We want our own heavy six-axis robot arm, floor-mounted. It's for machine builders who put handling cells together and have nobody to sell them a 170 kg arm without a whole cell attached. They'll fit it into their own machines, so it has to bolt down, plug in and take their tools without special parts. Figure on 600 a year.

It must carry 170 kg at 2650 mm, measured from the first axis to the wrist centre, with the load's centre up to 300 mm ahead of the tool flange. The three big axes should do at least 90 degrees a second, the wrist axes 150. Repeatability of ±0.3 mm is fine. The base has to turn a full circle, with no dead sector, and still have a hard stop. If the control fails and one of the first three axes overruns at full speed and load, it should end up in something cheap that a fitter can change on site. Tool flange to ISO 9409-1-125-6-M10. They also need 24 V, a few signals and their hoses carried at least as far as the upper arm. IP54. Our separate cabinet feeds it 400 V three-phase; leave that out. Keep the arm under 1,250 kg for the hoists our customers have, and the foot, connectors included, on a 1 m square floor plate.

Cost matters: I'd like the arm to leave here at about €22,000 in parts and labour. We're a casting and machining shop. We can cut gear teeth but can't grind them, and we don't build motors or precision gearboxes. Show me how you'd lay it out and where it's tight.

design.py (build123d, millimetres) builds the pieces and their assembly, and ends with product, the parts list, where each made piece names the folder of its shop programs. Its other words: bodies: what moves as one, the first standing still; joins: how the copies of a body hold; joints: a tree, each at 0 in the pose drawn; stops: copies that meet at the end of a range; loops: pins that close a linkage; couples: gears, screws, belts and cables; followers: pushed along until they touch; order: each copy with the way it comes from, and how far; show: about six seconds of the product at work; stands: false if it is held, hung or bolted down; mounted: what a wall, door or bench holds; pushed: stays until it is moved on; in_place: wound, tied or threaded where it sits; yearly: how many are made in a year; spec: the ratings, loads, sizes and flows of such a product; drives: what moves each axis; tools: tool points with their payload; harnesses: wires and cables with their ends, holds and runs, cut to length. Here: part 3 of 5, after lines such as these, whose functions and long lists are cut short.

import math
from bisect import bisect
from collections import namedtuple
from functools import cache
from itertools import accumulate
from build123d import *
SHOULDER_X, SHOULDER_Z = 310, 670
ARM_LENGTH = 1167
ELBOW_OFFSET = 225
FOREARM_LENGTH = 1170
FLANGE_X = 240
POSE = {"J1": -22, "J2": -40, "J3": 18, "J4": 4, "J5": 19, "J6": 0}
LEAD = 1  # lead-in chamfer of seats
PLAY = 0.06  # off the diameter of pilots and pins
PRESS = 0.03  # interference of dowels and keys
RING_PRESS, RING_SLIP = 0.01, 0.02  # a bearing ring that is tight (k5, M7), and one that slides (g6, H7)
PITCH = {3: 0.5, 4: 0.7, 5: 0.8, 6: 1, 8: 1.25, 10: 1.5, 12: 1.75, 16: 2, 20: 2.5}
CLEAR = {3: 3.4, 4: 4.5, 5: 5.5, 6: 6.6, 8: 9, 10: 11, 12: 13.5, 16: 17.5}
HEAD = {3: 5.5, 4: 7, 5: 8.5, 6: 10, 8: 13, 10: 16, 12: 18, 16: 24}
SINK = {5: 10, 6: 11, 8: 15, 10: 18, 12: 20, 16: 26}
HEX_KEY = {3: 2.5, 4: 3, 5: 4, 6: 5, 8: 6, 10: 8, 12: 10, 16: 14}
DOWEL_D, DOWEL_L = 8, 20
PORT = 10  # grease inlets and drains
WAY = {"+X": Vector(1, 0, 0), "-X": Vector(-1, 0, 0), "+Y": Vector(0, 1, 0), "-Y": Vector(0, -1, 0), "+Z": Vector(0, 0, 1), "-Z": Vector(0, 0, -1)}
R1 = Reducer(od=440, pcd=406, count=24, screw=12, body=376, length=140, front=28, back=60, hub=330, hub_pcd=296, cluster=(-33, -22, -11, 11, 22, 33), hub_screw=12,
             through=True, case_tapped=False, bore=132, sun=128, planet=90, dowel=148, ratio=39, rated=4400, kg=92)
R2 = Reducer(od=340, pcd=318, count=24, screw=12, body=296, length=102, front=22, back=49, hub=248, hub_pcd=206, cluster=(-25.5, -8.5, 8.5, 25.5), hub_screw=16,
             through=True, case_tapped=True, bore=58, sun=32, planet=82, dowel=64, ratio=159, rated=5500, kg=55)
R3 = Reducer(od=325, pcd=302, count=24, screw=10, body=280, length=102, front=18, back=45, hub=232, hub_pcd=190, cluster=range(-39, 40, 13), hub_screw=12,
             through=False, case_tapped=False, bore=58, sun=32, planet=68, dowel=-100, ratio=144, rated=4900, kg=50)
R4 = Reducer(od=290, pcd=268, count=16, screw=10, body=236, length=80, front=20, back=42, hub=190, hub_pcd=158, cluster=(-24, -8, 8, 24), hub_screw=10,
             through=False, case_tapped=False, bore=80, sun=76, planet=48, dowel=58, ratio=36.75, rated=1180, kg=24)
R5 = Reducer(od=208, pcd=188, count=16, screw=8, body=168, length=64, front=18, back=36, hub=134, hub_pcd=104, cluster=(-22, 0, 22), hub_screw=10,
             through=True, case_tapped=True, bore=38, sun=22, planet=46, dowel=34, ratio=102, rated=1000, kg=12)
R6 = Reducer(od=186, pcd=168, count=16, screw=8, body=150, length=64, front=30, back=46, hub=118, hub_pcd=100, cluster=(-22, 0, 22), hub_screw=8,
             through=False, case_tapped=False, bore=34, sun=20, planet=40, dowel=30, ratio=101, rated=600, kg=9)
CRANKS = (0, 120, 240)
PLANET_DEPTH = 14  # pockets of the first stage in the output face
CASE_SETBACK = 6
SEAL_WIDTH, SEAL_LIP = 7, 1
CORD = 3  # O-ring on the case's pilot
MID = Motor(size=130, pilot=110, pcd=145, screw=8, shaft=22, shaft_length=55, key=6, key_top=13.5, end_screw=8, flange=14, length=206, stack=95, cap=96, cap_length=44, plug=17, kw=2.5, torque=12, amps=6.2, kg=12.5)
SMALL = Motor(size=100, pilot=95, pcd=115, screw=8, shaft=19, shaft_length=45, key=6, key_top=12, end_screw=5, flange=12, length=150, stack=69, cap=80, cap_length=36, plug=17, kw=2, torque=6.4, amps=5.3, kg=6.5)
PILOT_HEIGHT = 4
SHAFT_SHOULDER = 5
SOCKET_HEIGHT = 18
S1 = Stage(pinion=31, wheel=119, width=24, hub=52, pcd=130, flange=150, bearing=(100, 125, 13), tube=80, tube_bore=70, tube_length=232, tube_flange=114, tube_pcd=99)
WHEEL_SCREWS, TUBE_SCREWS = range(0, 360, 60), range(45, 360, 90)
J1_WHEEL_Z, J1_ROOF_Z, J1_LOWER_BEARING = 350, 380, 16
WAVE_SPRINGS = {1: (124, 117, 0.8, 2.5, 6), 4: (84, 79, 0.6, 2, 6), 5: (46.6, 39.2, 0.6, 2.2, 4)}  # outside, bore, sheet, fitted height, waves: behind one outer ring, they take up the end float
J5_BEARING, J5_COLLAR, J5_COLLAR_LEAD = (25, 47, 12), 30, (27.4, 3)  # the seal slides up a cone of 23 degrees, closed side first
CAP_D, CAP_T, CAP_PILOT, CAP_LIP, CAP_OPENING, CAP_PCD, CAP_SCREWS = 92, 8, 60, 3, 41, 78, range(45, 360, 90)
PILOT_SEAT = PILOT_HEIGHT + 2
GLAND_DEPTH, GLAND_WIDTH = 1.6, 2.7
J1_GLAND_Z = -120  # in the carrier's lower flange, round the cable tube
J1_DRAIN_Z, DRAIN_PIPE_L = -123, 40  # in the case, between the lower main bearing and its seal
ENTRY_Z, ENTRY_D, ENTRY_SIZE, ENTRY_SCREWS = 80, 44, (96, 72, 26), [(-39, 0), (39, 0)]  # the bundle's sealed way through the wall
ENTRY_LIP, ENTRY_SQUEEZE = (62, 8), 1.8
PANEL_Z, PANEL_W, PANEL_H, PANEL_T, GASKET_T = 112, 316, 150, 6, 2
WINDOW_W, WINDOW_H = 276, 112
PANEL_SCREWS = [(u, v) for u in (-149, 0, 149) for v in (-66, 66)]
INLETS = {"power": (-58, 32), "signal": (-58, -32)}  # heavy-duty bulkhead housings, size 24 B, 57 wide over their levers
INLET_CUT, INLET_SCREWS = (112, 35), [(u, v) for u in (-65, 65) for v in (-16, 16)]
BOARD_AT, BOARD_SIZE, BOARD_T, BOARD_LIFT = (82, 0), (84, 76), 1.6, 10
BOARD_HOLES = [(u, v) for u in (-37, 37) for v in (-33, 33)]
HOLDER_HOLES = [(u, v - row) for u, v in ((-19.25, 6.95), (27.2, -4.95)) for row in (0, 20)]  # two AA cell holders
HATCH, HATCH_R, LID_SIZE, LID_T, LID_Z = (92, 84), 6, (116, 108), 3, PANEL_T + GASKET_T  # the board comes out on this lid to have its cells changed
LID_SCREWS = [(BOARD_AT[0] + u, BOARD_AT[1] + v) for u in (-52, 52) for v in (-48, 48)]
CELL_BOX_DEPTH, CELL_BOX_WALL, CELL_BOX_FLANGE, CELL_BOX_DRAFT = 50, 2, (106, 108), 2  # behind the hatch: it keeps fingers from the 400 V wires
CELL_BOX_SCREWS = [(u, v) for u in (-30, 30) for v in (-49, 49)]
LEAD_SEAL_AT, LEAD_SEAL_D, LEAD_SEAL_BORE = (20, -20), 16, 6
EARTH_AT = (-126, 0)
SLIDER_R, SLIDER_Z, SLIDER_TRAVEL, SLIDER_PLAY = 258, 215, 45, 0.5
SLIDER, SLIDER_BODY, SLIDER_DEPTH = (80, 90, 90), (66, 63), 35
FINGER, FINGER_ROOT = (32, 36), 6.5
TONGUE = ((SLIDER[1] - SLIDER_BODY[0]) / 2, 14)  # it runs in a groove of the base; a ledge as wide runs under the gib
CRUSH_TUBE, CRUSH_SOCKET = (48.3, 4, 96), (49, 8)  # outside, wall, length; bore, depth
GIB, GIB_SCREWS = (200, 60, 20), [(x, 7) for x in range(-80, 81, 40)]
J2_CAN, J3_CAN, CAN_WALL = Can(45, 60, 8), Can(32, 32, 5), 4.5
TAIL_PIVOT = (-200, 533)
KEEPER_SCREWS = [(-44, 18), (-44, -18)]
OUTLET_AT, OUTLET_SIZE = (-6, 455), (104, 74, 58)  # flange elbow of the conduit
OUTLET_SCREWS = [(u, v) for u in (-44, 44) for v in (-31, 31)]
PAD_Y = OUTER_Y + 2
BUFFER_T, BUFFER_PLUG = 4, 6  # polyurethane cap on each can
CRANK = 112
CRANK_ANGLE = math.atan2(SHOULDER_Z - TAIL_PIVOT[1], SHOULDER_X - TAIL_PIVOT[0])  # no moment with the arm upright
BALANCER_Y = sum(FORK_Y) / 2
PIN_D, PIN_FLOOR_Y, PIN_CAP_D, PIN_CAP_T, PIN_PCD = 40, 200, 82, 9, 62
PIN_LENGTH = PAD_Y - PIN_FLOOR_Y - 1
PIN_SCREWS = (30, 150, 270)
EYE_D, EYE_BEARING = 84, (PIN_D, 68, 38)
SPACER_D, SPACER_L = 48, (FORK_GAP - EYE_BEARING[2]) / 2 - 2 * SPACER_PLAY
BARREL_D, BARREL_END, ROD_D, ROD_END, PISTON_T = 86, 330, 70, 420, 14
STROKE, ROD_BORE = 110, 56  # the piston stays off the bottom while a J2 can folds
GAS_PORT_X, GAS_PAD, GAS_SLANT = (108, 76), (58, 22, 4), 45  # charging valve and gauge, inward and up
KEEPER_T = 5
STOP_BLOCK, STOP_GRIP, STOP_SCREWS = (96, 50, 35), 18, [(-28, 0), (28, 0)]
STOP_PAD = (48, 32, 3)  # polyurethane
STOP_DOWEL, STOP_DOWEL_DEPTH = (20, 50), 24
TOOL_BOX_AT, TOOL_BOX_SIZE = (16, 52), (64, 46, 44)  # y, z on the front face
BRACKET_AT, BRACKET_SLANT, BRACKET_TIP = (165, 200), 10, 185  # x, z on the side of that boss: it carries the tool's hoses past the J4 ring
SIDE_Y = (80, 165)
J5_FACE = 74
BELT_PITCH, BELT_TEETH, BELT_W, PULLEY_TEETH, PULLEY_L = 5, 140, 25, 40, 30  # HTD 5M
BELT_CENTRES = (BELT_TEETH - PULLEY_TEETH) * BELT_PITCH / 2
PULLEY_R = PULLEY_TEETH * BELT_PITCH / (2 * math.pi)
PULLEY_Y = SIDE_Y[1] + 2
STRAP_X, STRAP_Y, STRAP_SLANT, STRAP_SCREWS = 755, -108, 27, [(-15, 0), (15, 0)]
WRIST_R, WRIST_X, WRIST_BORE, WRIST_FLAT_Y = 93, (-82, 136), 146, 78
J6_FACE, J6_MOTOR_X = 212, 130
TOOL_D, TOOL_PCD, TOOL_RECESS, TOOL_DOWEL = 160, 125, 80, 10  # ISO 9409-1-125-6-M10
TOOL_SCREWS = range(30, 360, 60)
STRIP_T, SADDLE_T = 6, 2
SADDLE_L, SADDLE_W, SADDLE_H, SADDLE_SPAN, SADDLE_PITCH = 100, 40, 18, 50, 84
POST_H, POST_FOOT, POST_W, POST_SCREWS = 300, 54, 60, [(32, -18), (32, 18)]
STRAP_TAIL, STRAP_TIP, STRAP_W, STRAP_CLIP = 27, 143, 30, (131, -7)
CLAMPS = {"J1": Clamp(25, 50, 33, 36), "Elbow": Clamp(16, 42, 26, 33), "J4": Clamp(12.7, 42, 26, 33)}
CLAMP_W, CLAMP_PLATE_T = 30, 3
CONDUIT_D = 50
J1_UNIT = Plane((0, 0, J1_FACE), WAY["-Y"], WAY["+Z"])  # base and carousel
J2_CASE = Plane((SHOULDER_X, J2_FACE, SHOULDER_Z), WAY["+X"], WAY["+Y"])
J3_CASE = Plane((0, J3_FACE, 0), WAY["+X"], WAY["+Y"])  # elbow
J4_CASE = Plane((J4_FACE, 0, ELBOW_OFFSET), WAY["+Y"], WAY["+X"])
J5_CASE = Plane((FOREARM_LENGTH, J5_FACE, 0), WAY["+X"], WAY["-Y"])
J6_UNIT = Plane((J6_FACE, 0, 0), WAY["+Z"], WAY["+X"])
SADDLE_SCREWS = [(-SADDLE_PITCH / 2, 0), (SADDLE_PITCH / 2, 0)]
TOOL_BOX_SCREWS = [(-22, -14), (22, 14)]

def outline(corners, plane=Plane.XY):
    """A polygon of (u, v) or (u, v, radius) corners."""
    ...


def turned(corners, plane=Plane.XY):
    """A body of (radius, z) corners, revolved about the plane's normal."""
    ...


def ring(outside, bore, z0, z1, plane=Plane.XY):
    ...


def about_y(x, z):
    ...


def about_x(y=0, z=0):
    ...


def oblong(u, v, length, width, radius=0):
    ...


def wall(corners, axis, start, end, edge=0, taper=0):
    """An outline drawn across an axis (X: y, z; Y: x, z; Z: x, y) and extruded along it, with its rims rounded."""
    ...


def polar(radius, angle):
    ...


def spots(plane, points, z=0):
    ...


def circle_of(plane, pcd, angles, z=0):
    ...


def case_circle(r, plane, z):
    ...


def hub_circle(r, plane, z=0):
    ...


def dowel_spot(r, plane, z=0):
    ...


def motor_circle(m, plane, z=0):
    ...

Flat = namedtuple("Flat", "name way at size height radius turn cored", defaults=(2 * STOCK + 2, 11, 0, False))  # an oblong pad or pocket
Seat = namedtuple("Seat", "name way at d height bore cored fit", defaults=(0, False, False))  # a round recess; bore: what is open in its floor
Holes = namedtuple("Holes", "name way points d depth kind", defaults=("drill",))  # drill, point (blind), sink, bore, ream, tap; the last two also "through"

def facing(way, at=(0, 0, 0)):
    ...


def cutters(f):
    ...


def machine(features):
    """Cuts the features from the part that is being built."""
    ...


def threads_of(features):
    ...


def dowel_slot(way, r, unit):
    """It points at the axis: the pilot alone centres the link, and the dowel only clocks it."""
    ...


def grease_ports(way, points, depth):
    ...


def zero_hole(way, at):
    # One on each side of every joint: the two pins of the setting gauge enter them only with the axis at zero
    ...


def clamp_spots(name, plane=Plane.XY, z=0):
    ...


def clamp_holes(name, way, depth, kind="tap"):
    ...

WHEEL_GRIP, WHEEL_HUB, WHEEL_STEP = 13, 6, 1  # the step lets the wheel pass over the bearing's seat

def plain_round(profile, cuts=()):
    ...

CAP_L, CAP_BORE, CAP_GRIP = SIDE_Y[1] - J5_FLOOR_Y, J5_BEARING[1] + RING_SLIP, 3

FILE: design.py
BEARING_CAP_PROFILE = [
    (CAP_BORE / 2 + 0.5, -CAP_L), (CAP_PILOT / 2 - LEAD, -CAP_L), ((CAP_PILOT - PLAY) / 2, 2 - CAP_L), ((CAP_PILOT - PLAY) / 2, -CAP_T), (CAP_D / 2, -CAP_T), (CAP_D / 2, -0.5),
    (CAP_D / 2 - 0.5, 0), (CAP_OPENING / 2 + 0.5, 0), (CAP_OPENING / 2, -0.5), (CAP_OPENING / 2, -CAP_LIP), (CAP_BORE / 2, -CAP_LIP), (CAP_BORE / 2, LEAD - CAP_L)]
BEARING_CAP_CUTS = [
    Holes("screw heads", "+Z", circle_of(Plane.XY, CAP_PCD, CAP_SCREWS), SINK[5], CAP_T - CAP_GRIP, "sink"),
    Holes("screw holes", "+Z", circle_of(Plane.XY, CAP_PCD, CAP_SCREWS, CAP_GRIP - CAP_T), CLEAR[5], CAP_GRIP),
]


def make_bearing_cap():
    return plain_round(BEARING_CAP_PROFILE, BEARING_CAP_CUTS)


# ======== Flange that joins the J6 motor and reducer to the tilting body: z = 0 on the motor
J6_FLANGE_TOP, J6_FLANGE_FLOOR, J6_FLANGE_STEP = J6_FACE - R6.back - J6_MOTOR_X, J6_FACE - R6.length - 3 - J6_MOTOR_X, WRIST_X[1] - J6_MOTOR_X
J6_INLET = (WRIST_R, 0, J6_FLANGE_FLOOR + 3.5)  # behind the reducer
J6_MOTOR_FLANGE_PROFILE = [
    (SMALL.pilot / 2 + LEAD, 0), (WRIST_BORE / 2 + 2 - LEAD, 0), (WRIST_BORE / 2 + 2 - PLAY / 2, LEAD), (WRIST_BORE / 2 + 2 - PLAY / 2, J6_FLANGE_STEP), (WRIST_R, J6_FLANGE_STEP),
    (WRIST_R, J6_FLANGE_TOP - 0.5), (WRIST_R - 0.5, J6_FLANGE_TOP), (R6.body / 2 + LEAD, J6_FLANGE_TOP), (R6.body / 2, J6_FLANGE_TOP - 2), (R6.body / 2, J6_FLANGE_FLOOR),
    (SMALL.pilot / 2 - 4, J6_FLANGE_FLOOR), (SMALL.pilot / 2 - 4, PILOT_SEAT), (SMALL.pilot / 2, PILOT_SEAT), (SMALL.pilot / 2, LEAD)]
J6_MOTOR_FLANGE_CUTS = [
    Holes("case screws", "+Z", case_circle(R6, Plane.XY, J6_FLANGE_TOP), CLEAR[R6.screw], J6_FLANGE_TOP - J6_FLANGE_STEP),
    Holes("motor screws", "+Z", motor_circle(SMALL, Plane.XY, J6_FLANGE_FLOOR), SMALL.screw, J6_FLANGE_FLOOR, "tap through"),
    *grease_ports("+X", [J6_INLET], WRIST_R - R6.body / 2 + 1),
    zero_hole("+Y", (0, WRIST_R, J6_FLANGE_TOP - 12)),
]


def make_j6_motor_flange():
    return plain_round(J6_MOTOR_FLANGE_PROFILE, J6_MOTOR_FLANGE_CUTS)


# ======== Tool flange, ISO 9409-1-125-6-M10: z = 0 on the J6 carrier
TOOL_T, TOOL_GRIP, TOOL_RECESS_DEPTH = FLANGE_X - J6_FACE, 16, 12
J6_DRAIN, J6_DRAIN_R, FLUSH_PLUG_L = (TOOL_D / 2, 0, 7), 30, 8  # from the reducer's front to the rim, so that the tool can stay on

TOOL_FLANGE_PROFILE = [
    (R6.hub / 2 + LEAD, -4), (TOOL_D / 2 - LEAD, -4), (TOOL_D / 2, LEAD - 4), (TOOL_D / 2, TOOL_T - 2), (TOOL_D / 2 - 2, TOOL_T), (TOOL_RECESS / 2 + LEAD, TOOL_T),
    (TOOL_RECESS / 2, TOOL_T - LEAD), (TOOL_RECESS / 2, TOOL_T - TOOL_RECESS_DEPTH), (0, TOOL_T - TOOL_RECESS_DEPTH), (0, 0), (R6.hub / 2, 0), (R6.hub / 2, LEAD - 4)]
TOOL_FLANGE_CUTS = [
    Holes("carrier screw heads", "+Z", hub_circle(R6, Plane.XY, TOOL_T), SINK[R6.hub_screw], TOOL_T - TOOL_GRIP, "sink"),
    Holes("carrier screws", "+Z", hub_circle(R6, Plane.XY, TOOL_GRIP), CLEAR[R6.hub_screw], TOOL_GRIP),
    Holes("tool screws", "+Z", circle_of(Plane.XY, TOOL_PCD, TOOL_SCREWS, TOOL_T), 10, 18, "tap"),
    Holes("tool dowel", "+Z", circle_of(Plane.XY, TOOL_PCD, [0], TOOL_T), TOOL_DOWEL, 12, "ream"),
    dowel_slot("-Z", R6, Plane.XY),
]
TOOL_FLANGE_JIG = [
    Holes("grease outlet", "-Z", [(J6_DRAIN_R, 0, 0)], 8, J6_DRAIN[2] + 3.5, "point"),
    *grease_ports("+X", [J6_DRAIN], TOOL_D / 2 - J6_DRAIN_R - 2),
    zero_hole("-X", (-TOOL_D / 2, 0, 8)),
]


def make_tool_flange():
    return plain_round(TOOL_FLANGE_PROFILE, TOOL_FLANGE_JIG + TOOL_FLANGE_CUTS)


# ======== Balancer pins, their spacers and the keeper: z = 0 on the outer face
PIN_R = (PIN_D - RING_SLIP) / 2
PIN_NOSE = [(0, -PIN_LENGTH), (PIN_R - LEAD, -PIN_LENGTH), (PIN_R, 2 - PIN_LENGTH)]
CRANK_PIN_PROFILE = [*PIN_NOSE, (PIN_R, 0), (PIN_CAP_D / 2, 0), (PIN_CAP_D / 2, PIN_CAP_T - LEAD), (PIN_CAP_D / 2 - LEAD, PIN_CAP_T), (0, PIN_CAP_T)]
CRANK_PIN_CUTS = [
    Holes("screw heads", "+Z", circle_of(Plane.XY, PIN_PCD, PIN_SCREWS, PIN_CAP_T), SINK[6], PIN_CAP_T - 3, "sink"),
    Holes("screw holes", "+Z", circle_of(Plane.XY, PIN_PCD, PIN_SCREWS, 3), CLEAR[6], 3),
]
CRANK_PIN_JIG = [  # leads grease to the groove in the bearing's inner ring
    Holes("grease way", "+Z", [(0, 0, PIN_CAP_T)], PORT - PITCH[PORT], PIN_CAP_T + PAD_Y - BALANCER_Y + 3, "point"),
    Holes("grease port", "+Z", [(0, 0, PIN_CAP_T)], PORT, 8, "tap"),
    Holes("cross hole", "+X", [(PIN_R, 0, BALANCER_Y - PAD_Y)], 4, PIN_R - 2),
]
TAIL_PIN_PROFILE = [*PIN_NOSE, (PIN_R, -LEAD), (PIN_R - LEAD, 0), (0, 0)]
TAIL_PIN_SCREWS = [(0, -11), (0, 11)]
TAIL_PIN_CUTS = [Holes("keeper screws", "+Z", spots(Plane.XY, TAIL_PIN_SCREWS), 6, 14, "tap")]
EYE_SPACER_PROFILE = [(PIN_D / 2 + 0.6, 0), (SPACER_D / 2 - 0.5, 0), (SPACER_D / 2, 0.5), (SPACER_D / 2, SPACER_L - 0.5), (SPACER_D / 2 - 0.5, SPACER_L),
                      (PIN_D / 2 + 0.6, SPACER_L), (PIN_D / 2 + 0.1, SPACER_L - 0.5), (PIN_D / 2 + 0.1, 0.5)]
KEEPER_OUTLINE = oblong(-16, 0, 88, 64, 20)
KEEPER_HOLES = [(*p, CLEAR[10]) for p in KEEPER_SCREWS] + [(*p, CLEAR[6]) for p in TAIL_PIN_SCREWS]


def make_crank_pin():
    return plain_round(CRANK_PIN_PROFILE, CRANK_PIN_CUTS + CRANK_PIN_JIG)


def make_tail_pin():
    return plain_round(TAIL_PIN_PROFILE, TAIL_PIN_CUTS)


def make_eye_spacer():
    return plain_round(EYE_SPACER_PROFILE)


def flat_plate(corners, holes, thickness, windows=()):
    with BuildPart() as plate:
        extrude(outline(corners), thickness)
        for u, v, d in holes:
            with Locations((u, v, thickness)):
                Hole(d / 2)
        for window in windows:
            extrude(outline(window), thickness, mode=Mode.SUBTRACT)
    return plate.part


def make_keeper_plate():
    return flat_plate(KEEPER_OUTLINE, KEEPER_HOLES, KEEPER_T)


# ======== Stop blocks of J3: z = 0 on the elbow's face, the pad toward +X
# A hardened dowel takes the blow. The pad is renewed with the can that it meets.
STOP_BLOCK_JIG = [Holes("screw holes", "-Z", spots(Plane.XY, STOP_SCREWS), CLEAR[16], STOP_BLOCK[2]),
                  Holes("dowel", "-Z", [(0, 0, 0)], STOP_DOWEL[0], STOP_DOWEL[1] - STOP_DOWEL_DEPTH + 1, "ream")]
STOP_BLOCK_CUTS = [Holes("screw heads", "+Z", spots(Plane.XY, STOP_SCREWS, STOP_BLOCK[2]), SINK[16], STOP_BLOCK[2] - STOP_GRIP, "sink")]


def sawn_bar(size, cuts):
    with BuildPart() as bar:
        Box(*size, align=(Align.CENTER, Align.CENTER, Align.MIN))
        machine(cuts)
    return bar.part


def make_stop_block():
    return sawn_bar(STOP_BLOCK, STOP_BLOCK_JIG + STOP_BLOCK_CUTS)


# ======== Crush cans of J2 and J3: z = 0 on the seat
def can_profile(can):
    outside, bore = can.d / 2, can.d / 2 - CAN_WALL
    return [(0, 0), (outside, 0), (outside, can.length), (bore, can.length), (bore, CAN_WALL), (0, CAN_WALL)]


def can_cuts(can):
    return [Holes("screw hole", "-Z", [(0, 0, 0)], CLEAR[can.screw], CAN_WALL)]


def crush_can(can):
    with BuildPart() as cup:
        add(turned(can_profile(can)))
        machine(can_cuts(can))
    return cup.part


def make_j2_crush_can():
    return crush_can(J2_CAN)


def make_j3_crush_can():
    return crush_can(J3_CAN)


# ======== Slider of the J1 stop, its crush tubes and its gib
FINGER_H = SLIDER[2] - SLIDER_BODY[1]
STOP_SLIDER_CUTS = [
    Flat("finger back", "+Z", (0, FINGER[1] - SLIDER_BODY[0] / 2 + 24, SLIDER_BODY[1]), (SLIDER[0] + 24, 48), FINGER_H),
    Flat("gib step", "+Z", (0, SLIDER_BODY[0] / 2 + 13, SLIDER_DEPTH - SLIDER_PLAY), (SLIDER[0] + 24, 26), SLIDER_BODY[1] - SLIDER_DEPTH + SLIDER_PLAY),
    Flat("inner side", "-Y", (0, -SLIDER_BODY[0] / 2, TONGUE[1] + 40), (SLIDER[0] + 24, 80), TONGUE[0]),
    *[Flat("finger side", "-Y", (side * (FINGER[0] / 2 + 16), FINGER[1] - SLIDER_BODY[0] / 2, SLIDER_BODY[1] + 18), (32, 36), FINGER[1], FINGER_ROOT) for side in (-1, 1)],
    *[Seat("tube socket", way, WAY[way] * (SLIDER[0] / 2 - CRUSH_SOCKET[1]) + (0, 0, SLIDER_DEPTH), *CRUSH_SOCKET) for way in ("-X", "+X")],
]
GIB_CUTS = [Holes("screw holes", "+Z", spots(Plane.XY, GIB_SCREWS, GIB[2]), CLEAR[12], GIB[2])]


def make_stop_slider():
    return sawn_bar(SLIDER, STOP_SLIDER_CUTS)


def make_crush_tube():
    outside, thickness, length = CRUSH_TUBE
    with BuildPart() as tube:
        with BuildSketch():
            Circle(outside / 2)
            Circle(outside / 2 - thickness, mode=Mode.SUBTRACT)
        extrude(amount=length)
    return tube.part


def make_gib():
    return sawn_bar(GIB, GIB_CUTS)


# ======== Connector panel and the encoders' battery board
BOARD_SPOTS = [(BOARD_AT[0] + u, BOARD_AT[1] + v) for u, v in BOARD_HOLES]
INLET_SPOTS = [(x + u, y + v) for x, y in INLETS.values() for u, v in INLET_SCREWS]
PANEL_OUTLINE = oblong(0, 0, PANEL_W, PANEL_H, 8)
PANEL_HOLES = [(*p, CLEAR[6]) for p in PANEL_SCREWS]
PANEL_WINDOWS = [oblong(*at, *INLET_CUT, 2) for at in INLETS.values()] + [oblong(*BOARD_AT, *HATCH, HATCH_R)]
CONNECTOR_PANEL_CUTS = [Holes("inlet and lid screws", "+Z", spots(Plane.XY, INLET_SPOTS + LID_SCREWS, PANEL_T), 4, PANEL_T, "tap through"),
                        Holes("battery box screws", "+Z", spots(Plane((*BOARD_AT, 0)), CELL_BOX_SCREWS, PANEL_T), 3, PANEL_T, "tap through"),
                        Holes("earth screw", "+Z", spots(Plane.XY, [EARTH_AT], PANEL_T), 6, PANEL_T, "tap through")]


def make_connector_panel():
    with BuildPart() as panel:
        add(flat_plate(PANEL_OUTLINE, PANEL_HOLES, PANEL_T, PANEL_WINDOWS))
        machine(CONNECTOR_PANEL_CUTS)
    return panel.part


GASKET_WINDOW = oblong(0, 0, WINDOW_W, WINDOW_H, 12)


def make_panel_gasket():
    return flat_plate(PANEL_OUTLINE, PANEL_HOLES, GASKET_T, [GASKET_WINDOW])


LID_OUTLINE, LID_HOLES = oblong(*BOARD_AT, *LID_SIZE, 6), [(*p, CLEAR[4]) for p in LID_SCREWS]
STANDOFF_HOLES = [(*p, CLEAR[3]) for p in BOARD_SPOTS]


def make_battery_lid():
    return flat_plate(LID_OUTLINE, LID_HOLES + STANDOFF_HOLES, LID_T)


def make_lid_gasket():
    return flat_plate(LID_OUTLINE, LID_HOLES, GASKET_T, PANEL_WINDOWS[-1:])


def make_battery_board():
    return flat_plate(oblong(0, 0, *BOARD_SIZE), [(*p, 3.2) for p in BOARD_HOLES] + [(*p, 2.6) for p in HOLDER_HOLES], BOARD_T)


CELL_BOX_OUTLINE, CELL_BOX_MOUTH = oblong(0, 0, *CELL_BOX_FLANGE, 12), oblong(0, 0, *HATCH, HATCH_R)
CELL_BOX_HOLES = [(*p, CLEAR[3]) for p in CELL_BOX_SCREWS]


def make_box_gasket():
    return flat_plate(CELL_BOX_OUTLINE, CELL_BOX_HOLES, GASKET_T, [CELL_BOX_MOUTH])


def cell_room(grow=0):
    with BuildPart() as room:
        extrude(outline(oblong(0, 0, HATCH[0] + 2 * grow, HATCH[1] + 2 * grow, HATCH_R + grow)), CELL_BOX_DEPTH + grow, taper=CELL_BOX_DRAFT)
        fillet(room.faces().sort_by(Axis.Z)[-1].edges(), 2 + grow)
    return room.part


def make_battery_box():
    with BuildPart() as box:
        extrude(outline(CELL_BOX_OUTLINE), CELL_BOX_WALL)
        add(cell_room(CELL_BOX_WALL))
        fillet(box.faces().filter_by(Plane.XY).sort_by(Axis.Z)[1].inner_wires()[0].edges(), CELL_BOX_WALL / 2)
        add(cell_room(), mode=Mode.SUBTRACT)
        with Locations(*CELL_BOX_SCREWS):
            Hole(CLEAR[3] / 2)
        with Locations(LEAD_SEAL_AT):
            Hole(LEAD_SEAL_D / 2)
    return box.part


# ======== Cable supports
def make_cable_saddle():
    """A bridge along the bundle, which a tie goes round."""
    end, leg, t, r = SADDLE_L / 2, SADDLE_SPAN / 2, SADDLE_T, SADDLE_T
    half = [(leg - t, SADDLE_H - t, r), (leg - t, 0, r + t), (end, 0), (end, t), (leg, t, r), (leg, SADDLE_H, r + t)]
    with BuildPart() as saddle:
        extrude(outline(half + [(-u, *rest) for u, *rest in half[::-1]], Plane.XZ), SADDLE_W / 2, both=True)
        with Locations(*spots(Plane.XY, SADDLE_SCREWS, t)):
            Hole(CLEAR[6] / 2)
    return saddle.part


CABLE_POST_CUTS = [clamp_holes("J1", "+X", STRIP_T, "tap through")]


def make_cable_post():
    t = r = STRIP_T
    with BuildPart() as post:
        extrude(outline([(0, 0, r + t), (POST_FOOT, 0), (POST_FOOT, t), (t, t, r), (t, POST_H), (0, POST_H)], Plane.XZ), POST_W / 2, both=True)
        with Locations(*spots(Plane.XY, POST_SCREWS, t)):
            Hole(CLEAR[8] / 2)
        machine(CABLE_POST_CUTS)
    return post.part


STRAP_OUTLINE = oblong((STRAP_TIP - STRAP_TAIL) / 2, 0, STRAP_TIP + STRAP_TAIL, STRAP_W, 8)
STRAP_HOLES = [(*p, CLEAR[6]) for p in STRAP_SCREWS]
CABLE_STRAP_CUTS = [Holes("clip screw", "+Z", [(*STRAP_CLIP, STRIP_T)], 5, STRIP_T, "tap through")]


def make_cable_strap():
    with BuildPart() as strap:
        add(flat_plate(STRAP_OUTLINE, STRAP_HOLES, STRIP_T))
        machine(CABLE_STRAP_CUTS)
    return strap.part


BRACKET_OUTLINE = oblong((BRACKET_TIP - STRAP_TAIL) / 2, 0, BRACKET_TIP + STRAP_TAIL, STRAP_W, 8)
BRACKET_HOLES = STRAP_HOLES + [(BRACKET_TIP - STRAP_TAIL + p.X, 0, CLEAR[6]) for p in clamp_spots("Elbow")]


def make_hose_bracket():
    return flat_plate(BRACKET_OUTLINE, BRACKET_HOLES, STRIP_T)


# ======== Cycloidal reducers, bought; lobes, pins and teeth are left plain
Inside = namedtuple("Inside", "race outer width bearings discs disc_t crank crank_d post groove")


def inside(r):
    width = round(0.13 * r.length)
    first, second = -(CASE_SETBACK + SEAL_WIDTH + 2), round(0.2 * r.length) + width - r.length
    disc_t = (first - width - second - 2) / 2
    crank = (r.sun + r.planet) / 2 + 0.3
    return Inside(race=r.hub - 6, outer=(r.hub + r.body) / 2, width=width, bearings=(first - width, second - width), discs=(second + 0.5, second + disc_t + 1.5), disc_t=disc_t,
                  crank=crank, crank_d=round(r.planet * 0.3), post=(r.hub_pcd / 2 - r.hub_screw, r.hub / 2 - 4), groove=-(r.back + r.length) / 2)


def post_sector(r, gap):
    inner, outer = inside(r).post
    with BuildSketch() as sector:
        Circle(outer + gap)
        Circle(inner - gap, mode=Mode.SUBTRACT)
        reach = max(r.cluster) + math.degrees((r.hub_screw * 0.8 + gap) / (r.hub_pcd / 2))
        Polygon((0, 0), polar(r.od, -reach), polar(r.od, reach), align=None, mode=Mode.INTERSECT)
    return [Rot(0, 0, crank + 60) * sector.face() for crank in CRANKS]


def case_cuts(r):
    flange = Holes("flange", "+Z", case_circle(r, Plane.XY, -r.front), r.screw if r.case_tapped else CLEAR[r.screw], r.back - r.front, "tap through" if r.case_tapped else "drill")
    drain = Holes("drain", "+X", [((r.body - PLAY) / 2, 0, J1_DRAIN_Z)], PORT, 12, "tap through")
    return [flange, drain] if r is R1 else [flange]


def carrier_cuts(r):
    dowel = Holes("dowel", "+Z", dowel_spot(r, Plane.XY), DOWEL_D - PRESS, DOWEL_L / 2)
    if not r.through:
        return [dowel, Holes("output", "+Z", hub_circle(r, Plane.XY), r.hub_screw, 2 * r.hub_screw + 2, "tap")]
    rear = hub_circle(r, Plane.XY, -r.length)
    return [dowel, Holes("output", "-Z", rear, CLEAR[r.hub_screw], r.length), Holes("heads", "-Z", rear, SINK[r.hub_screw], r.hub_screw + 1, "sink")]


def make_reducer_case(r):
    """The pin ring with its flange."""
    i, body, top = inside(r), (r.body - PLAY) / 2, -CASE_SETBACK
    root = r.body / 2 - 0.8 * CORD
    profile = [(i.outer / 2, -r.length), (body - LEAD, -r.length), (body, LEAD - r.length), (body, i.groove - 2), (root, i.groove - 2), (root, i.groove + 2), (body, i.groove + 2),
               (body, -r.back), (r.od / 2 - LEAD, -r.back), (r.od / 2, LEAD - r.back), (r.od / 2, -r.front - LEAD), (r.od / 2 - LEAD, -r.front), (body, -r.front), (body, top), (i.outer / 2, top),
               (i.outer / 2, i.bearings[0]), (r.hub / 2 + 3, i.bearings[0]), (r.hub / 2 + 3, i.bearings[1] + i.width), (i.outer / 2, i.bearings[1] + i.width)]
    return plain_round(profile, case_cuts(r))


def make_reducer_carrier(r):
    """Output flange and hold flange, joined by three posts."""
    i, hub, bore = inside(r), (r.hub - PLAY) / 2, r.bore / 2
    race, upper, lower = (i.race - PLAY) / 2, i.bearings[0] + i.width + 0.03, i.bearings[1] - 0.03
    centre = [(bore, -r.length)]
    if r is R1:
        seat = -J1_LOWER_BEARING - S1.bearing[2]
        ring_r = (S1.bearing[1] + RING_SLIP) / 2
        centre = [(bore, -PLANET_DEPTH - 1), (ring_r, -PLANET_DEPTH - 1), (ring_r, seat), (ring_r - 4, seat), (ring_r - 4, seat - 30), (S1.tube / 2, seat - 30),
                  *[(S1.tube / 2 + depth, J1_GLAND_Z + side * GLAND_WIDTH / 2) for depth, side in ((0, 1), (GLAND_DEPTH, 1), (GLAND_DEPTH, -1), (0, -1))], (S1.tube / 2, -r.length)]
    if r is R5:
        ring_r, seat = (J5_BEARING[1] + RING_SLIP) / 2, J5_BEARING[2] + WAVE_SPRINGS[5][3] - r.length
        centre = [(bore, seat), (ring_r, seat), (ring_r, LEAD - r.length), (ring_r + 0.5, -r.length)]
    low, high = i.bearings[1] + i.width, i.bearings[0]
    with BuildPart() as carrier:
        add(turned([(hub, -r.length), (hub, lower), (race, lower), (race, upper), (hub, upper), (hub, -LEAD), (hub - LEAD, 0), (bore, 0), *centre]))
        with BuildPart(mode=Mode.SUBTRACT):
            add(ring(r.hub, 0, low, high))
            extrude([Pos(0, 0, low) * post for post in post_sector(r, 0)], high - low, mode=Mode.SUBTRACT)
        with PolarLocations(i.crank, 3):
            add(ring(r.planet + 2, 0, -PLANET_DEPTH, 0), mode=Mode.SUBTRACT)
            add(ring(i.crank_d, 0, 4 - r.length, 0), mode=Mode.SUBTRACT)
        machine(carrier_cuts(r))
    return carrier.part


def make_reducer_disc(r):
    i = inside(r)
    with BuildPart() as disc:
        with BuildSketch():
            Circle(r.hub / 2 + 2.5)
            Circle(r.bore / 2 + 1, mode=Mode.SUBTRACT)
            add(post_sector(r, 2), mode=Mode.SUBTRACT)
            with PolarLocations(i.crank, 3):
                Circle(i.crank_d / 2, mode=Mode.SUBTRACT)
        extrude(amount=i.disc_t)
    return disc.part


def make_reducer_crank(r):
    """A crankshaft with its planet wheel."""
    shaft = inside(r).crank_d / 2
    return turned([(0, 4 - r.length), (shaft, 4 - r.length), (shaft, 1 - PLANET_DEPTH), (r.planet / 2, 1 - PLANET_DEPTH), (r.planet / 2, -2), (0, -2)])


def make_reducer_bearing(r):
    i = inside(r)
    return ring(i.outer, i.race, 0, i.width)


def make_lip_seal(bore, outside, width):
    """Free size: the lip is smaller than its shaft, the rim larger than its seat."""
    a, b = bore / 2, outside / 2 + 0.15
    return turned([(a + 1, 0), (b, 0), (b, width), (b - 1.5, width), (b - 1.5, 2), (a + 2.5, 2), (a + 2.5, width - 1), (a, width - 1), (a - SEAL_LIP, width - 2), (a, width - 4)])


def make_reducer_o_ring(r):
    """Free size: the seat squeezes it by a fifth."""
    i, outside = inside(r), r.body / 2
    return turned(oblong(outside - 0.8 * CORD + CORD / 2, i.groove, CORD, CORD, 1.2))


def make_input_gear(r, m, gap):
    """Sleeve on the motor's shaft with the sun gear at its end; gap: from the motor's face to the output face."""
    sleeve, end, head = r.bore / 2 - 3, m.shaft_length + 6, gap - 3 - m.end_screw
    with BuildPart() as gear:
        add(turned([(m.shaft / 2, SHAFT_SHOULDER + 1), (sleeve, SHAFT_SHOULDER + 1), (sleeve, end), (r.sun / 2, end + 8), (r.sun / 2, gap - 2), (SINK[m.end_screw] / 2, gap - 2),
                    (SINK[m.end_screw] / 2, head), (CLEAR[m.end_screw] / 2, head), (CLEAR[m.end_screw] / 2, m.shaft_length), (m.shaft / 2, m.shaft_length)]))
        Box(m.key_top + 0.3, m.key, m.shaft_length, align=(Align.MIN, Align.CENTER, Align.MIN), mode=Mode.SUBTRACT)
    return gear.part


def centre_gear_cuts(s):
    return [Holes("wheel screws", "+Z", circle_of(Plane.XY, s.pcd, WHEEL_SCREWS), 6, 14, "tap through")]


def make_centre_gear(s, r, sun, far):
    """The hollow sun gear: z = 0 on its wheel flange; sun and far are the depths of its teeth and of its second bearing."""
    seat, bore, top = (s.bearing[0] + RING_PRESS) / 2, s.tube / 2 + 3, s.width + WHEEL_HUB + s.bearing[2]
    stem, pilot, teeth = s.bearing[0] / 2 + 3, (s.bearing[0] + WHEEL_STEP - PLAY) / 2, sun + PLANET_DEPTH - 2
    return plain_round([(bore, -far - s.bearing[2]), (seat, -far - s.bearing[2]), (seat, -far), (stem, -far), (stem, -teeth), (r.sun / 2, -teeth), (r.sun / 2, -sun), (stem, -sun),
                        (stem, -14), (s.flange / 2, -14), (s.flange / 2, 0), (pilot, 0), (pilot, top - s.bearing[2]), (seat, top - s.bearing[2]), (seat, top), (bore, top)], centre_gear_cuts(s))


def shaft_key(m, z0, z1, under=0):
    return wall(oblong(0, (z0 + z1) / 2, m.key - 0.02 - under, z1 - z0, m.key / 2 - 0.5), "X", m.key_top - 6, m.key_top)


J5_KEY = (PULLEY_Y - J5_FACE + 2, PULLEY_Y - J5_FACE + 27)


def make_j5_input_shaft():
    """z = 0 on the reducer's output face, +Z toward the pulley."""
    seat, collar, rear, outer = (J5_BEARING[0] + RING_PRESS) / 2, (J5_COLLAR - PLAY) / 2, R5.length, SIDE_Y[1] - CAP_LIP - J5_BEARING[2] - J5_FACE
    start, end, shaft = PULLEY_Y - J5_FACE, PULLEY_Y + PULLEY_L - 1 - J5_FACE, MID.shaft / 2 - 0.01
    relief, width, (cone, lead) = J5_BEARING[0] / 2 - 0.3, J5_BEARING[2], J5_COLLAR_LEAD
    with BuildPart() as piece:
        add(turned([(0, 2), (R5.sun / 2 - LEAD, 2), (R5.sun / 2, 2 + LEAD), (R5.sun / 2, 30), (relief, 34), (relief, rear - width - LEAD), (seat, rear - width), (seat, rear),
                    (cone / 2, rear), (collar, rear + lead), (collar, outer - lead), (cone / 2, outer), (seat, outer), (seat, outer + width), (relief, outer + width + LEAD), (relief, start),
                    (shaft, start), (shaft, end - LEAD), (shaft - LEAD, end), (0, end)]))
        add(shaft_key(MID, *J5_KEY, PRESS), mode=Mode.SUBTRACT)
    return piece.part


def make_j5_key():
    return shaft_key(MID, *J5_KEY)


# ======== AC servo motors, bought
def motor_sockets(m):
    """Mouth and diameter of the power socket and the encoder's."""
    return [((m.size / 2 + SOCKET_HEIGHT, 0, m.plug - m.length), m.plug), ((m.size / 2 + SOCKET_HEIGHT, 0, -m.length - 14), 12)]


def socket_shell(d, foot, mouth, plane=Plane.XY):
    """A round socket with its contact insert."""
    r = d / 2
    return turned([(0, foot), (r, foot), (r, mouth), (r - 1.5, mouth), (r - 1.5, mouth - 8), (r - 3, mouth - 8), (r - 3, mouth - 1), (0, mouth - 1)], plane)


def motor_bearings(m):
    """Bore, outside and width, and where the two stand."""
    width = round(m.shaft * 0.45)
    return m.shaft + 5, 2 * m.shaft + 8, width, (-4 - width, 2 - m.length)


def make_motor_bearing(m):
    bore, outside, width, _ = motor_bearings(m)
    return ring(outside, bore, 0, width)


def make_motor_housing(m):
    half, (bore, outside, width, places) = m.size / 2, motor_bearings(m)
    notch = m.pcd / 2 * math.sqrt(0.5) - HEAD[m.screw] / 2 - 2.5
    with BuildPart() as housing:
        with BuildSketch():
            Rectangle(m.size, m.size)
            Circle(m.pcd / 2 + HEAD[m.screw] / 2 + 2.5, mode=Mode.INTERSECT)
        extrude(amount=-m.length)
        with BuildSketch(Plane.XY.offset(-m.flange)):  # reliefs for the screws
            with GridLocations(2 * notch + half, 2 * notch + half, 2, 2):
                RectangleRounded(half, half, 7)
        extrude(amount=-m.length, mode=Mode.SUBTRACT)
        with BuildSketch(Plane.XY.offset(-m.flange - 8)):  # cooling ribs
            with PolarLocations(half, 4):
                with GridLocations(1, notch * 0.4, 1, 4):
                    Rectangle(m.size * 0.07, notch * 0.2)
        extrude(amount=m.flange + 2 * m.plug + 8 - m.length, mode=Mode.SUBTRACT)
        add(turned([(0, 0), ((m.pilot - PLAY) / 2, 0), ((m.pilot - PLAY) / 2, PILOT_HEIGHT - 0.5), (m.pilot / 2 - 0.5, PILOT_HEIGHT), (0, PILOT_HEIGHT)]))
        add(wall(oblong(0.2 * notch, -0.47 * m.length, 0.8 * notch, 0.22 * m.length, 2), "X", 0.9 * half, half + 0.5))  # pad of the rating plate
        (x, _, z), d = motor_sockets(m)[0]
        add(wall(oblong(0, z, d + 9, d + 9, 3), "X", half - 1, half + 5))
        add(socket_shell(d, half, x, about_x(0, z)))
        add(turned([(0, PILOT_HEIGHT), (bore / 2 + 0.3, PILOT_HEIGHT), (bore / 2 + 0.3, -4), (outside / 2, -4), (outside / 2, places[0]), (0.4 * m.size, places[0]), (0.4 * m.size, places[1] + width),
                    (outside / 2, places[1] + width), (outside / 2, places[1]), (bore / 2 + 2, places[1]), (bore / 2 + 2, -m.length), (0, -m.length)]), mode=Mode.SUBTRACT)
        machine([Holes("screws", "+Z", motor_circle(m, Plane.XY), CLEAR[m.screw], m.flange)])
    return housing.part


def stack_ends(m):
    return [-0.41 * m.length + side * m.stack / 2 for side in (-1, 1)]


def make_motor_stator(m):
    """Laminations with the winding heads."""
    a, b, (z0, z1) = 0.22 * m.size, 0.4 * m.size, stack_ends(m)
    head = 0.06 * m.length
    return turned([(a, z0), (a + 2, z0), (a + 2, z0 - head, 4), (b - 3, z0 - head, 4), (b - 3, z0), (b, z0), (b, z1), (b - 3, z1), (b - 3, z1 + head, 4), (a + 2, z1 + head, 4), (a + 2, z1), (a, z1)])


def rotor_cuts(m):
    return [Holes("end screw", "+Z", [(0, 0, m.shaft_length)], m.end_screw, 2.5 * m.end_screw + 2, "tap")]


def make_motor_rotor(m):
    bore, _, width, (front, rear) = motor_bearings(m)
    shaft, seat, magnets = m.shaft / 2 - 0.01, (bore - PLAY) / 2, 0.22 * m.size - 0.7
    (z0, z1), tail = stack_ends(m), -m.length - m.cap_length / 2
    with BuildPart() as rotor:
        add(turned([(0, tail), (4.5, tail), (4.5, rear), (seat, rear), (seat, rear + width + 0.05), (seat + 3, rear + width + 0.05), (seat + 3, z0), (magnets, z0), (magnets, z1), (seat + 3, z1),
                    (seat + 3, front - 0.05), (seat, front - 0.05), (seat, SHAFT_SHOULDER), (shaft, SHAFT_SHOULDER), (shaft, m.shaft_length - LEAD), (shaft - LEAD, m.shaft_length), (0, m.shaft_length)]))
        add(shaft_key(m, SHAFT_SHOULDER + 5, m.shaft_length - 3))
        machine(rotor_cuts(m))
    return rotor.part


def make_motor_brake(m):
    """Spring-applied: magnet body, friction disc and pressure plate."""
    bore, _, width, (_, rear) = motor_bearings(m)
    a, b, z, t = bore / 2 + 3.3, 0.36 * m.size, rear + width, 0.02 * m.length
    return turned([(a, z), (b, z), (b, z + 6 * t), (b - 6, z + 6 * t), (b - 6, z + 7 * t), (b, z + 7 * t), (b, z + 8 * t), (a, z + 8 * t)])


def make_motor_encoder(m):
    return ring(0.55 * m.cap, 9.2, -m.length - 0.6 * m.cap_length, -m.length)


def make_motor_cap(m):
    (x, _, z), d = motor_sockets(m)[1]
    with BuildPart() as cap:
        add(wall(oblong(0, 0, m.cap, m.cap, 0.3 * m.cap), "Z", -m.length, -m.length - m.cap_length))
        fillet(cap.edges().group_by(Axis.Z)[0], 6)
        add(ring(d + 8, 0, 0, x - 10, about_x(0, z)))
        add(socket_shell(d, x - 10, x, about_x(0, z)))
        add(ring(m.cap - 8, 0, 4 - m.length - m.cap_length, -m.length), mode=Mode.SUBTRACT)
    return cap.part


# ======== Nitrogen spring, bought: each half has its eye at the origin and lies along X
SPRING_REACH = math.hypot(SHOULDER_X - TAIL_PIVOT[0], SHOULDER_Z - TAIL_PIVOT[1])


def spring_length(lean):
    return math.sqrt(SPRING_REACH ** 2 + CRANK ** 2 + 2 * SPRING_REACH * CRANK * math.cos(math.radians(lean)))


SPRING_OUT = spring_length(0) + 2
BARREL_CUTS = [Holes("grease port", "-X", [(-EYE_D / 2, 0, 0)], PORT, 9, "tap through")]
GAS_SIDE, GAS_PITCH, GAS_STUD = Rot(GAS_SLANT, 0, 0), 1, 8
GAS_PORTS = Holes("gas ports", "+Z", [(x, 0, BARREL_D / 2 + GAS_PAD[2]) for x in GAS_PORT_X], PORT, 14, "tap through")
GAS_THREADS = [{**t, "pitch": GAS_PITCH, **{end: t[end].rotate(Axis.X, GAS_SLANT) for end in ("from", "to")}} for t in threads_of([GAS_PORTS])]


def with_eye(profile, cuts=()):
    _, bore, width = EYE_BEARING
    with BuildPart() as half:
        add(turned(profile, about_x()))
        add(ring(EYE_D, 0, -width / 2, width / 2, about_y(0, 0)))
        add(ring(bore - RING_PRESS, 0, -width, width, about_y(0, 0)), mode=Mode.SUBTRACT)
        if cuts:
            machine(cuts)
    return half.part


def make_spring_barrel():
    r, rod, out = BARREL_D / 2, ROD_D / 2, SPRING_OUT - ROD_END + PISTON_T
    shut = out - PISTON_T - STROKE
    with BuildPart() as barrel:
        add(with_eye([(0, 20), (18, 20), (18, 44), (r, 54), (r, 206), (r + 2, 208), (r + 2, 222), (r, 224), (r, BARREL_END - 4), (r - 4, BARREL_END), (rod, BARREL_END),
                      (rod, out), (rod + 3, out), (rod + 3, shut), (rod - 1, shut), (rod - 1, 64), (0, 64)], BARREL_CUTS))
        add(GAS_SIDE * wall(oblong(sum(GAS_PORT_X) / 2, 0, *GAS_PAD[:2], 8), "Z", r - 3, r + GAS_PAD[2]))
        add([GAS_SIDE * port for port in cutters(GAS_PORTS)], mode=Mode.SUBTRACT)
    return barrel.part


def gas_fitting(profile, spanner):
    """A body on a hexagon and an M10 x 1 stud."""
    with BuildPart() as fitting:
        add(turned([(0, -1), (1.5, -1), (1.5, -GAS_STUD), (PORT / 2, -GAS_STUD), (PORT / 2, 8), *profile]))
        with BuildSketch():
            RegularPolygon(spanner / 2, 6, major_radius=False)
        extrude(amount=8)
    return fitting.part


def make_charging_valve():
    """With its cap. The hose's pin opens it, to charge the spring or to let it down."""
    return gas_fitting([(7, 8), (7, 16), (9.5, 16), (9.5, 36, 2), (0, 36)], 17)


def make_pressure_gauge():
    return gas_fitting([(PORT / 2, 14), (20, 14, 3), (20, 38), (18, 38), (18, 36), (0, 36)], 14)


def make_spring_rod():
    """Hollow: its room adds to the barrel's, so that the force rises by only a quarter."""
    rod, piston, bore = (ROD_D - PLAY) / 2, (ROD_D - PLAY) / 2 + 3, ROD_BORE / 2
    return with_eye([(0, -20), (18, -20), (18, -44), (rod, -54), (rod, PISTON_T - ROD_END), (piston, PISTON_T - ROD_END), (piston, -ROD_END), (bore, -ROD_END), (bore, -68), (0, -68)])


# ======== Toothed belt and pulleys of J5, bought
BELT_BACK, BELT_LAND, GROOVE_DEPTH = 1.17, 0.57, 2.16
BELT_TOOTH = [(-1.8, 0), (-1.44, 0.97), (-0.7, 1.9), (0.7, 1.9), (1.44, 0.97), (1.8, 0)]
SET_SCREW_L = 12

def make_belt():
    def on_loop(s, h):
        half = BELT_CENTRES + math.pi * PULLEY_R
        turn, s = divmod(s % (2 * half), half)
        x, y = (s - BELT_CENTRES, -PULLEY_R - h) if s < BELT_CENTRES else polar(PULLEY_R + h, math.degrees((s - BELT_CENTRES) / PULLEY_R) - 90)
        return (-BELT_CENTRES - x, -y) if turn else (x, y)

    with BuildPart() as belt:
        with BuildSketch():
            with Locations((-BELT_CENTRES / 2, 0)):
                SlotCenterToCenter(BELT_CENTRES, 2 * (PULLEY_R + BELT_BACK))
            Polygon(*[on_loop(k * BELT_PITCH + u, -BELT_LAND - depth) for k in range(BELT_TEETH) for u, depth in BELT_TOOTH], align=None, mode=Mode.SUBTRACT)
        extrude(amount=BELT_W)
    return belt.part


PULLEY_CUTS = [Holes("set screw", "+X", [(PULLEY_R, 0, PULLEY_L / 2)], 6, PULLEY_R - MID.key_top, "tap through")]


def make_pulley():
    rim = PULLEY_R - BELT_LAND
    with BuildPart() as pulley:
        with BuildSketch():
            Circle(rim)
            with PolarLocations(rim, PULLEY_TEETH):
                SlotOverall(2 * GROOVE_DEPTH, 3.4, mode=Mode.SUBTRACT)
        extrude(amount=PULLEY_L)
        add([ring(70, 0, z, z + 1.5) for z in (0, PULLEY_L - 1.5)])
        add(ring(MID.shaft, 0, 0, PULLEY_L), mode=Mode.SUBTRACT)
        Box(MID.key_top + 0.3, MID.key, PULLEY_L, align=(Align.MIN, Align.CENTER, Align.MIN), mode=Mode.SUBTRACT)
        machine(PULLEY_CUTS)
    return pulley.part


# ======== Standard parts
@cache
def make_screw(d, length):
    """ISO 4762."""
    with BuildPart() as screw:
        add(turned([(0, -length), (d / 2 - 0.6, -length), (d / 2, 0.6 - length), (d / 2, 0), (HEAD[d] / 2, 0), (HEAD[d] / 2, 0.9 * d), (HEAD[d] / 2 - 0.09 * d, d), (0, d)]))
        with BuildSketch(Plane.XY.offset(d)):
            RegularPolygon(HEX_KEY[d] / 2, 6, major_radius=False)
        extrude(amount=-0.55 * d, mode=Mode.SUBTRACT)
    return screw.part


def with_socket(profile, top, key, depth):
    with BuildPart() as piece:
        add(turned(profile))
        with BuildSketch(Plane.XY.offset(top)):
            RegularPolygon(key / 2, 6, major_radius=False)
        extrude(amount=-depth, mode=Mode.SUBTRACT)
    return piece.part


def make_set_screw(d, length):
    """ISO 4026."""
    return with_socket([(0, -length), (0.4 * d, -length), (d / 2, 0.1 * d - length), (d / 2, 0), (0, 0)], 0, d / 2, 0.6 * d)


def make_drain_plug():
    return with_socket([(0, -8), (PORT / 2, -8), (PORT / 2, 0), (7, 0), (7, 3), (0, 3)], 3, 5, 5)


def make_grease_nipple():
    with BuildPart() as nipple:
        add(turned([(1, -5.5), (PORT / 2, -5.5), (PORT / 2, 0), (3, 4), (2.2, 7), (3.25, 8.5), (2, 11), (1, 11)]))
        with BuildSketch():
            RegularPolygon(5.5, 6, major_radius=False)
            Circle(1, mode=Mode.SUBTRACT)
        extrude(amount=3.5)
    return nipple.part


WASHER_T = 4
DRAIN_PIPE_PORT = Holes("port", "+Z", [(0, 0, DRAIN_PIPE_L)], PORT, 11, "tap")


def make_end_washer(m):
    return ring(m.shaft + 10, CLEAR[m.end_screw], m.shaft_length + 0.5, m.shaft_length + 0.5 + WASHER_T)


def make_drain_pipe():
    """Hexagon extension, male and female."""
    with BuildPart() as pipe:
        with BuildSketch():
            RegularPolygon(7, 6, major_radius=False)
        extrude(amount=DRAIN_PIPE_L)
        add(ring(PORT, 0, -8, 0))
        add([ring(6, 0, -8, DRAIN_PIPE_L), *cutters(DRAIN_PIPE_PORT)], mode=Mode.SUBTRACT)
    return pipe.part


def make_wave_spring(outside, bore, sheet, fitted, waves):
    """As fitted, 0.2 higher than its room."""
    wave = (fitted + 0.2 - sheet) / 2
    rims = [Edge.make_spline([(*polar(d / 2, a), wave * (1 + math.cos(math.radians(waves * a))) - 0.1) for a in range(0, 360, 36 // waves)], periodic=True) for d in (bore, outside)]
    with BuildPart() as spring:
        extrude(Face.make_surface_from_curves(*rims), sheet, dir=WAY["+Z"])
    return spring.part


def make_dowel(d=DOWEL_D, length=DOWEL_L):
    r, lead = d / 2, d / 10
    return turned([(0, 0), (r - lead, 0), (r, lead), (r, length - lead), (r - lead, length), (0, length)])


def make_bearing_ring(size, outer):
    # The balls or rollers are drawn as a ridge on the inner ring
    bore, outside, width = size
    split = bore / 2 + 0.16 * (outside - bore) + (0.03 if outer else 0)
    edge = outside / 2 if outer else bore / 2
    broken = edge + (-0.4 if outer else 0.4)
    return turned([(edge, 0.4), (broken, 0), (split, 0), (split, 0.3 * width), (split + 0.1 * width, 0.5 * width), (split, 0.7 * width), (split, width), (broken, width), (edge, width - 0.4)])


def make_stop_pad():
    return wall(oblong(0, 0, *STOP_PAD[:2], 3), "Z", 0, STOP_PAD[2])


def make_buffer():
    head, plug = J2_CAN.d / 2, J2_CAN.d / 2 - CAN_WALL + 0.1
    return turned([(0, 0), (plug - 3, 0), (plug - 3, -BUFFER_PLUG), (plug - LEAD, -BUFFER_PLUG), (plug, 2 * LEAD - BUFFER_PLUG), (plug, 0), (head, 0), (head, BUFFER_T, 1.5), (0, BUFFER_T)])


def make_o_ring(bore, cord):
    with BuildPart() as o_ring:
        Torus((bore + cord) / 2, cord / 2)
    return o_ring.part


def clamp_block(name, thickness):
    return flat_plate(oblong(0, 0, CLAMPS[name].length, CLAMP_W, 3), [(p.X, p.Y, CLEAR[6]) for p in clamp_spots(name)], thickness)


def make_clamp_half(name):
    """The pair closes a little under the bundle's size."""
    c = CLAMPS[name]
    with BuildPart() as half:
        add(clamp_block(name, c.height / 2))
        add(ring(c.bore, 0, -CLAMP_W, CLAMP_W, about_y(0, c.height / 2)), mode=Mode.SUBTRACT)
    return half.part


def make_clamp_plate(name):
    return clamp_block(name, CLAMP_PLATE_T)


def make_entry_frame():
    with BuildPart() as frame:
        add(flat_plate(oblong(0, 0, *ENTRY_SIZE[:2], 16), [(0, 0, ENTRY_D), *((*p, CLEAR[6]) for p in ENTRY_SCREWS)], ENTRY_SIZE[2]))
        add(ring(ENTRY_LIP[0] + 5, 0, 0, ENTRY_LIP[1] - ENTRY_SQUEEZE), mode=Mode.SUBTRACT)
    return frame.part


def make_entry_seal():
    """Free size: the frame squeezes its collar onto the wall and its shank onto the bundle."""
    bore, shank, (lip, thick) = CLAMPS["J1"].bore / 2, ENTRY_D / 2 + 1, ENTRY_LIP
    return turned([(bore, 0), (lip / 2, 0), (lip / 2, thick), (shank, thick), (shank, ENTRY_SIZE[2] - 3), (shank - 2, ENTRY_SIZE[2]), (bore, ENTRY_SIZE[2])])


LOCK_WASHER_T = 0.7


def make_earth_washer():
    """DIN 6798 A, pressed flat."""
    with BuildPart() as washer:
        with BuildSketch():
            Circle(5.5)
            Circle(3.2, mode=Mode.SUBTRACT)
            with PolarLocations(5.5, 12):
                Rectangle(2.4, 0.4, mode=Mode.SUBTRACT)
        extrude(amount=LOCK_WASHER_T)
    return washer.part


def make_standoff():
    with BuildPart() as standoff:
        with BuildSketch():
            RegularPolygon(2.75, 6, major_radius=False)
            Circle(1.5, mode=Mode.SUBTRACT)
        extrude(amount=BOARD_LIFT)
    return standoff.part


def make_hole_plug(d):
    """Free size: two barbs stand 1 mm over the bore."""
    r = d / 2
    return turned([(0, -12), (r - 1, -12), (r + 1, -8), (r - 0.5, -8), (r + 1, -4), (r - 0.5, -4), (r - 0.5, 0), (r + 3, 0), (r + 3, 2), (r - 5, 2), (r - 5, -9), (0, -9)])


GROMMET_BORES = {1: 62, 4: 34}


def make_grommet(s, bore):
    """Of nylon, so that the cables slide as they twist. z = 0 on the tube's flange; a barb stands 0.1 mm over its bore."""
    r, lip = s.tube_bore / 2, bore / 2
    return turned([(lip, -12, 2), (r - 1, -12), (r + 0.1, -9), (r + 0.1, -6), (r - 0.1, -6), (r - 0.1, 0), (r + 5, 0), (r + 5, 4), (lip, 4, 4)])


def make_lead_seal():
    """Free size: its waist stands 0.6 mm over the hole, and its lip snaps behind the wall. z = 0 on the box's back."""
    r, bore = LEAD_SEAL_D / 2, LEAD_SEAL_BORE / 2
    return turned([(bore, -6), (r - 1, -6), (r + 1.2, -CELL_BOX_WALL), (r + 0.6, -CELL_BOX_WALL), (r + 0.6, 0), (r + 3, 0), (r + 3, 2, 1), (bore, 2)])


def make_zero_mark():
    with BuildPart() as mark:
        add(wall(oblong(0, 0, 36, 16, 2), "Z", 0, 1.5))
        add(wall(oblong(9, 0, 20, 0.8), "Z", 1, 2), mode=Mode.SUBTRACT)
    return mark.part


def make_j6_zero_mark():
    """A foil round the nose of the reducer's case."""
    r, top = (R6.body - PLAY) / 2, -CASE_SETBACK - 1
    with BuildPart() as mark:
        add(ring(2 * r + 1, 2 * r, top - 14, top))
        add(wall(oblong(r, 0, 20, 36), "Z", top - 14, top), mode=Mode.INTERSECT)
        add(wall(oblong(r + 0.8, 0, 1, 0.8), "Z", top - 9, top), mode=Mode.SUBTRACT)
    return mark.part


INLET_FLANGE, INLET_BACK = 4, 16


def make_inlet():
    """Bulkhead housing with its contact insert and two locking levers, which lie open."""
    with BuildPart() as inlet:
        add(flat_plate(oblong(0, 0, 140, 43, 4), [(*p, CLEAR[4]) for p in INLET_SCREWS], INLET_FLANGE))
        add(wall(oblong(0, 0, 120, 43, 5), "Z", 0, 29))
        add(wall(oblong(0, 0, INLET_CUT[0] - 2, INLET_CUT[1] - 2, 3), "Z", -INLET_BACK, 0))
        add(wall(oblong(0, 0, *INLET_CUT, 3), "Z", 12, 29), mode=Mode.SUBTRACT)
        with Locations((0, 0, 18)):
            with GridLocations(7.5, 9, 14, 3):
                Cylinder(1.25, 12)
        with BuildPart(mode=Mode.PRIVATE) as lever:
            add(wall([(28, 10, 5), (80, 16, 3), (80, 28, 3), (52, 26), (44, 38, 3), (30, 36, 4)], "Y", -28.5, 28.5))
            add(wall(oblong(36, 0, 80, 49, 3), "Z", 0, 40), mode=Mode.SUBTRACT)
            add([ring(7, 0, side * 20, side * 26, about_y(37, 18)) for side in (-1, 1)])
        with PolarLocations(0, 2):
            add(lever.part)
    return inlet.part


CLIP_D, CLIP_W, CLIP_T, CLIP_LINER, CLIP_REACH = 10, 15, 0.8, 1.5, 16
CLIP_LIFT = CLIP_D / 2 + CLIP_LINER + CLIP_T


def make_cable_clip():
    """DIN 3016 with its rubber liner, shut; the origin lies under its screw."""
    with BuildPart() as clip:
        add(ring(2 * CLIP_LIFT, 0, -CLIP_W / 2, CLIP_W / 2, about_y(-CLIP_REACH, CLIP_LIFT)))
        add(flat_plate([(-CLIP_REACH, -CLIP_W / 2), (7, -CLIP_W / 2, 6), (7, CLIP_W / 2, 6), (-CLIP_REACH, CLIP_W / 2)], [(0, 0, CLEAR[5])], 2 * CLIP_T))
        add(ring(CLIP_D, 0, -CLIP_W, CLIP_W, about_y(-CLIP_REACH, CLIP_LIFT)), mode=Mode.SUBTRACT)
    return clip.part


def make_conduit_elbow():
    length, width, height = OUTLET_SIZE
    with BuildPart() as elbow:
        add(wall(oblong(0, 0, length, width, 5), "Z", 0, height))
        fillet(elbow.edges().group_by(Axis.Z)[-1], 3)
        add(ring(CONDUIT_D, 0, 4 - length / 2, length / 2, about_x(0, height / 2)), mode=Mode.SUBTRACT)
        add(wall(oblong(-6, 0, 84, 42, 6), "Z", 0, height / 2), mode=Mode.SUBTRACT)
        machine([Holes("screws", "+Z", spots(Plane.XY, OUTLET_SCREWS, height), CLEAR[5], height), Holes("heads", "+Z", spots(Plane.XY, OUTLET_SCREWS, height), SINK[5], 7, "sink")])
    return elbow.part


def make_tool_box():
    """Junction box for the tool's signals."""
    length, width, height = TOOL_BOX_SIZE
    with BuildPart() as box:
        add(wall(oblong(0, 0, length, width, 5), "Z", 0, height))
        fillet(box.edges().group_by(Axis.Z)[-1], 3)
        add(socket_shell(23, height - 1, height + SOCKET_HEIGHT))
        add(socket_shell(23, -1, SOCKET_HEIGHT, facing("-X", (-length / 2, 0, height / 2))))
        machine([Holes("screws", "+Z", spots(Plane.XY, TOOL_BOX_SCREWS, height), CLEAR[5], height), Holes("heads", "+Z", spots(Plane.XY, TOOL_BOX_SCREWS, height), SINK[5], 8, "sink")])
    return box.part


BASE = Rot(0, 0, 180 - POSE["J1"])
CAROUSEL = BASE * Rot(0, 0, POSE["J1"])
ARM = CAROUSEL * Pos(SHOULDER_X, 0, SHOULDER_Z) * Rot(0, POSE["J2"] - 90, 0)
ELBOW = ARM * Pos(ARM_LENGTH, 0, 0) * Rot(0, POSE["J3"] + 90, 0)
FOREARM = ELBOW * Pos(0, 0, ELBOW_OFFSET) * Rot(POSE["J4"], 0, 0)
WRIST = FOREARM * Pos(FOREARM_LENGTH, 0, 0) * Rot(0, POSE["J5"], 0)
TOOL = WRIST * Rot(POSE["J6"], 0, 0)
CRANK_AT = Vector(SHOULDER_X, SHOULDER_Z) + Vector(polar(CRANK, math.degrees(CRANK_ANGLE) - POSE["J2"])) - Vector(TAIL_PIVOT)
BARREL = CAROUSEL * Pos(TAIL_PIVOT[0], BALANCER_Y, TAIL_PIVOT[1]) * Rot(0, -math.degrees(math.atan2(CRANK_AT.Y, CRANK_AT.X)), 0)
ROD = BARREL * Pos(spring_length(POSE["J2"]), 0, 0)

REDUCERS = {1: R1, 2: R2, 3: R3, 4: R4, 5: R5, 6: R6}
CASES = {1: BASE * J1_UNIT.location, 2: CAROUSEL * J2_CASE.location, 3: ELBOW * J3_CASE.location, 4: ELBOW * J4_CASE.location, 5: FOREARM * J5_CASE.location, 6: WRIST * J6_UNIT.location}
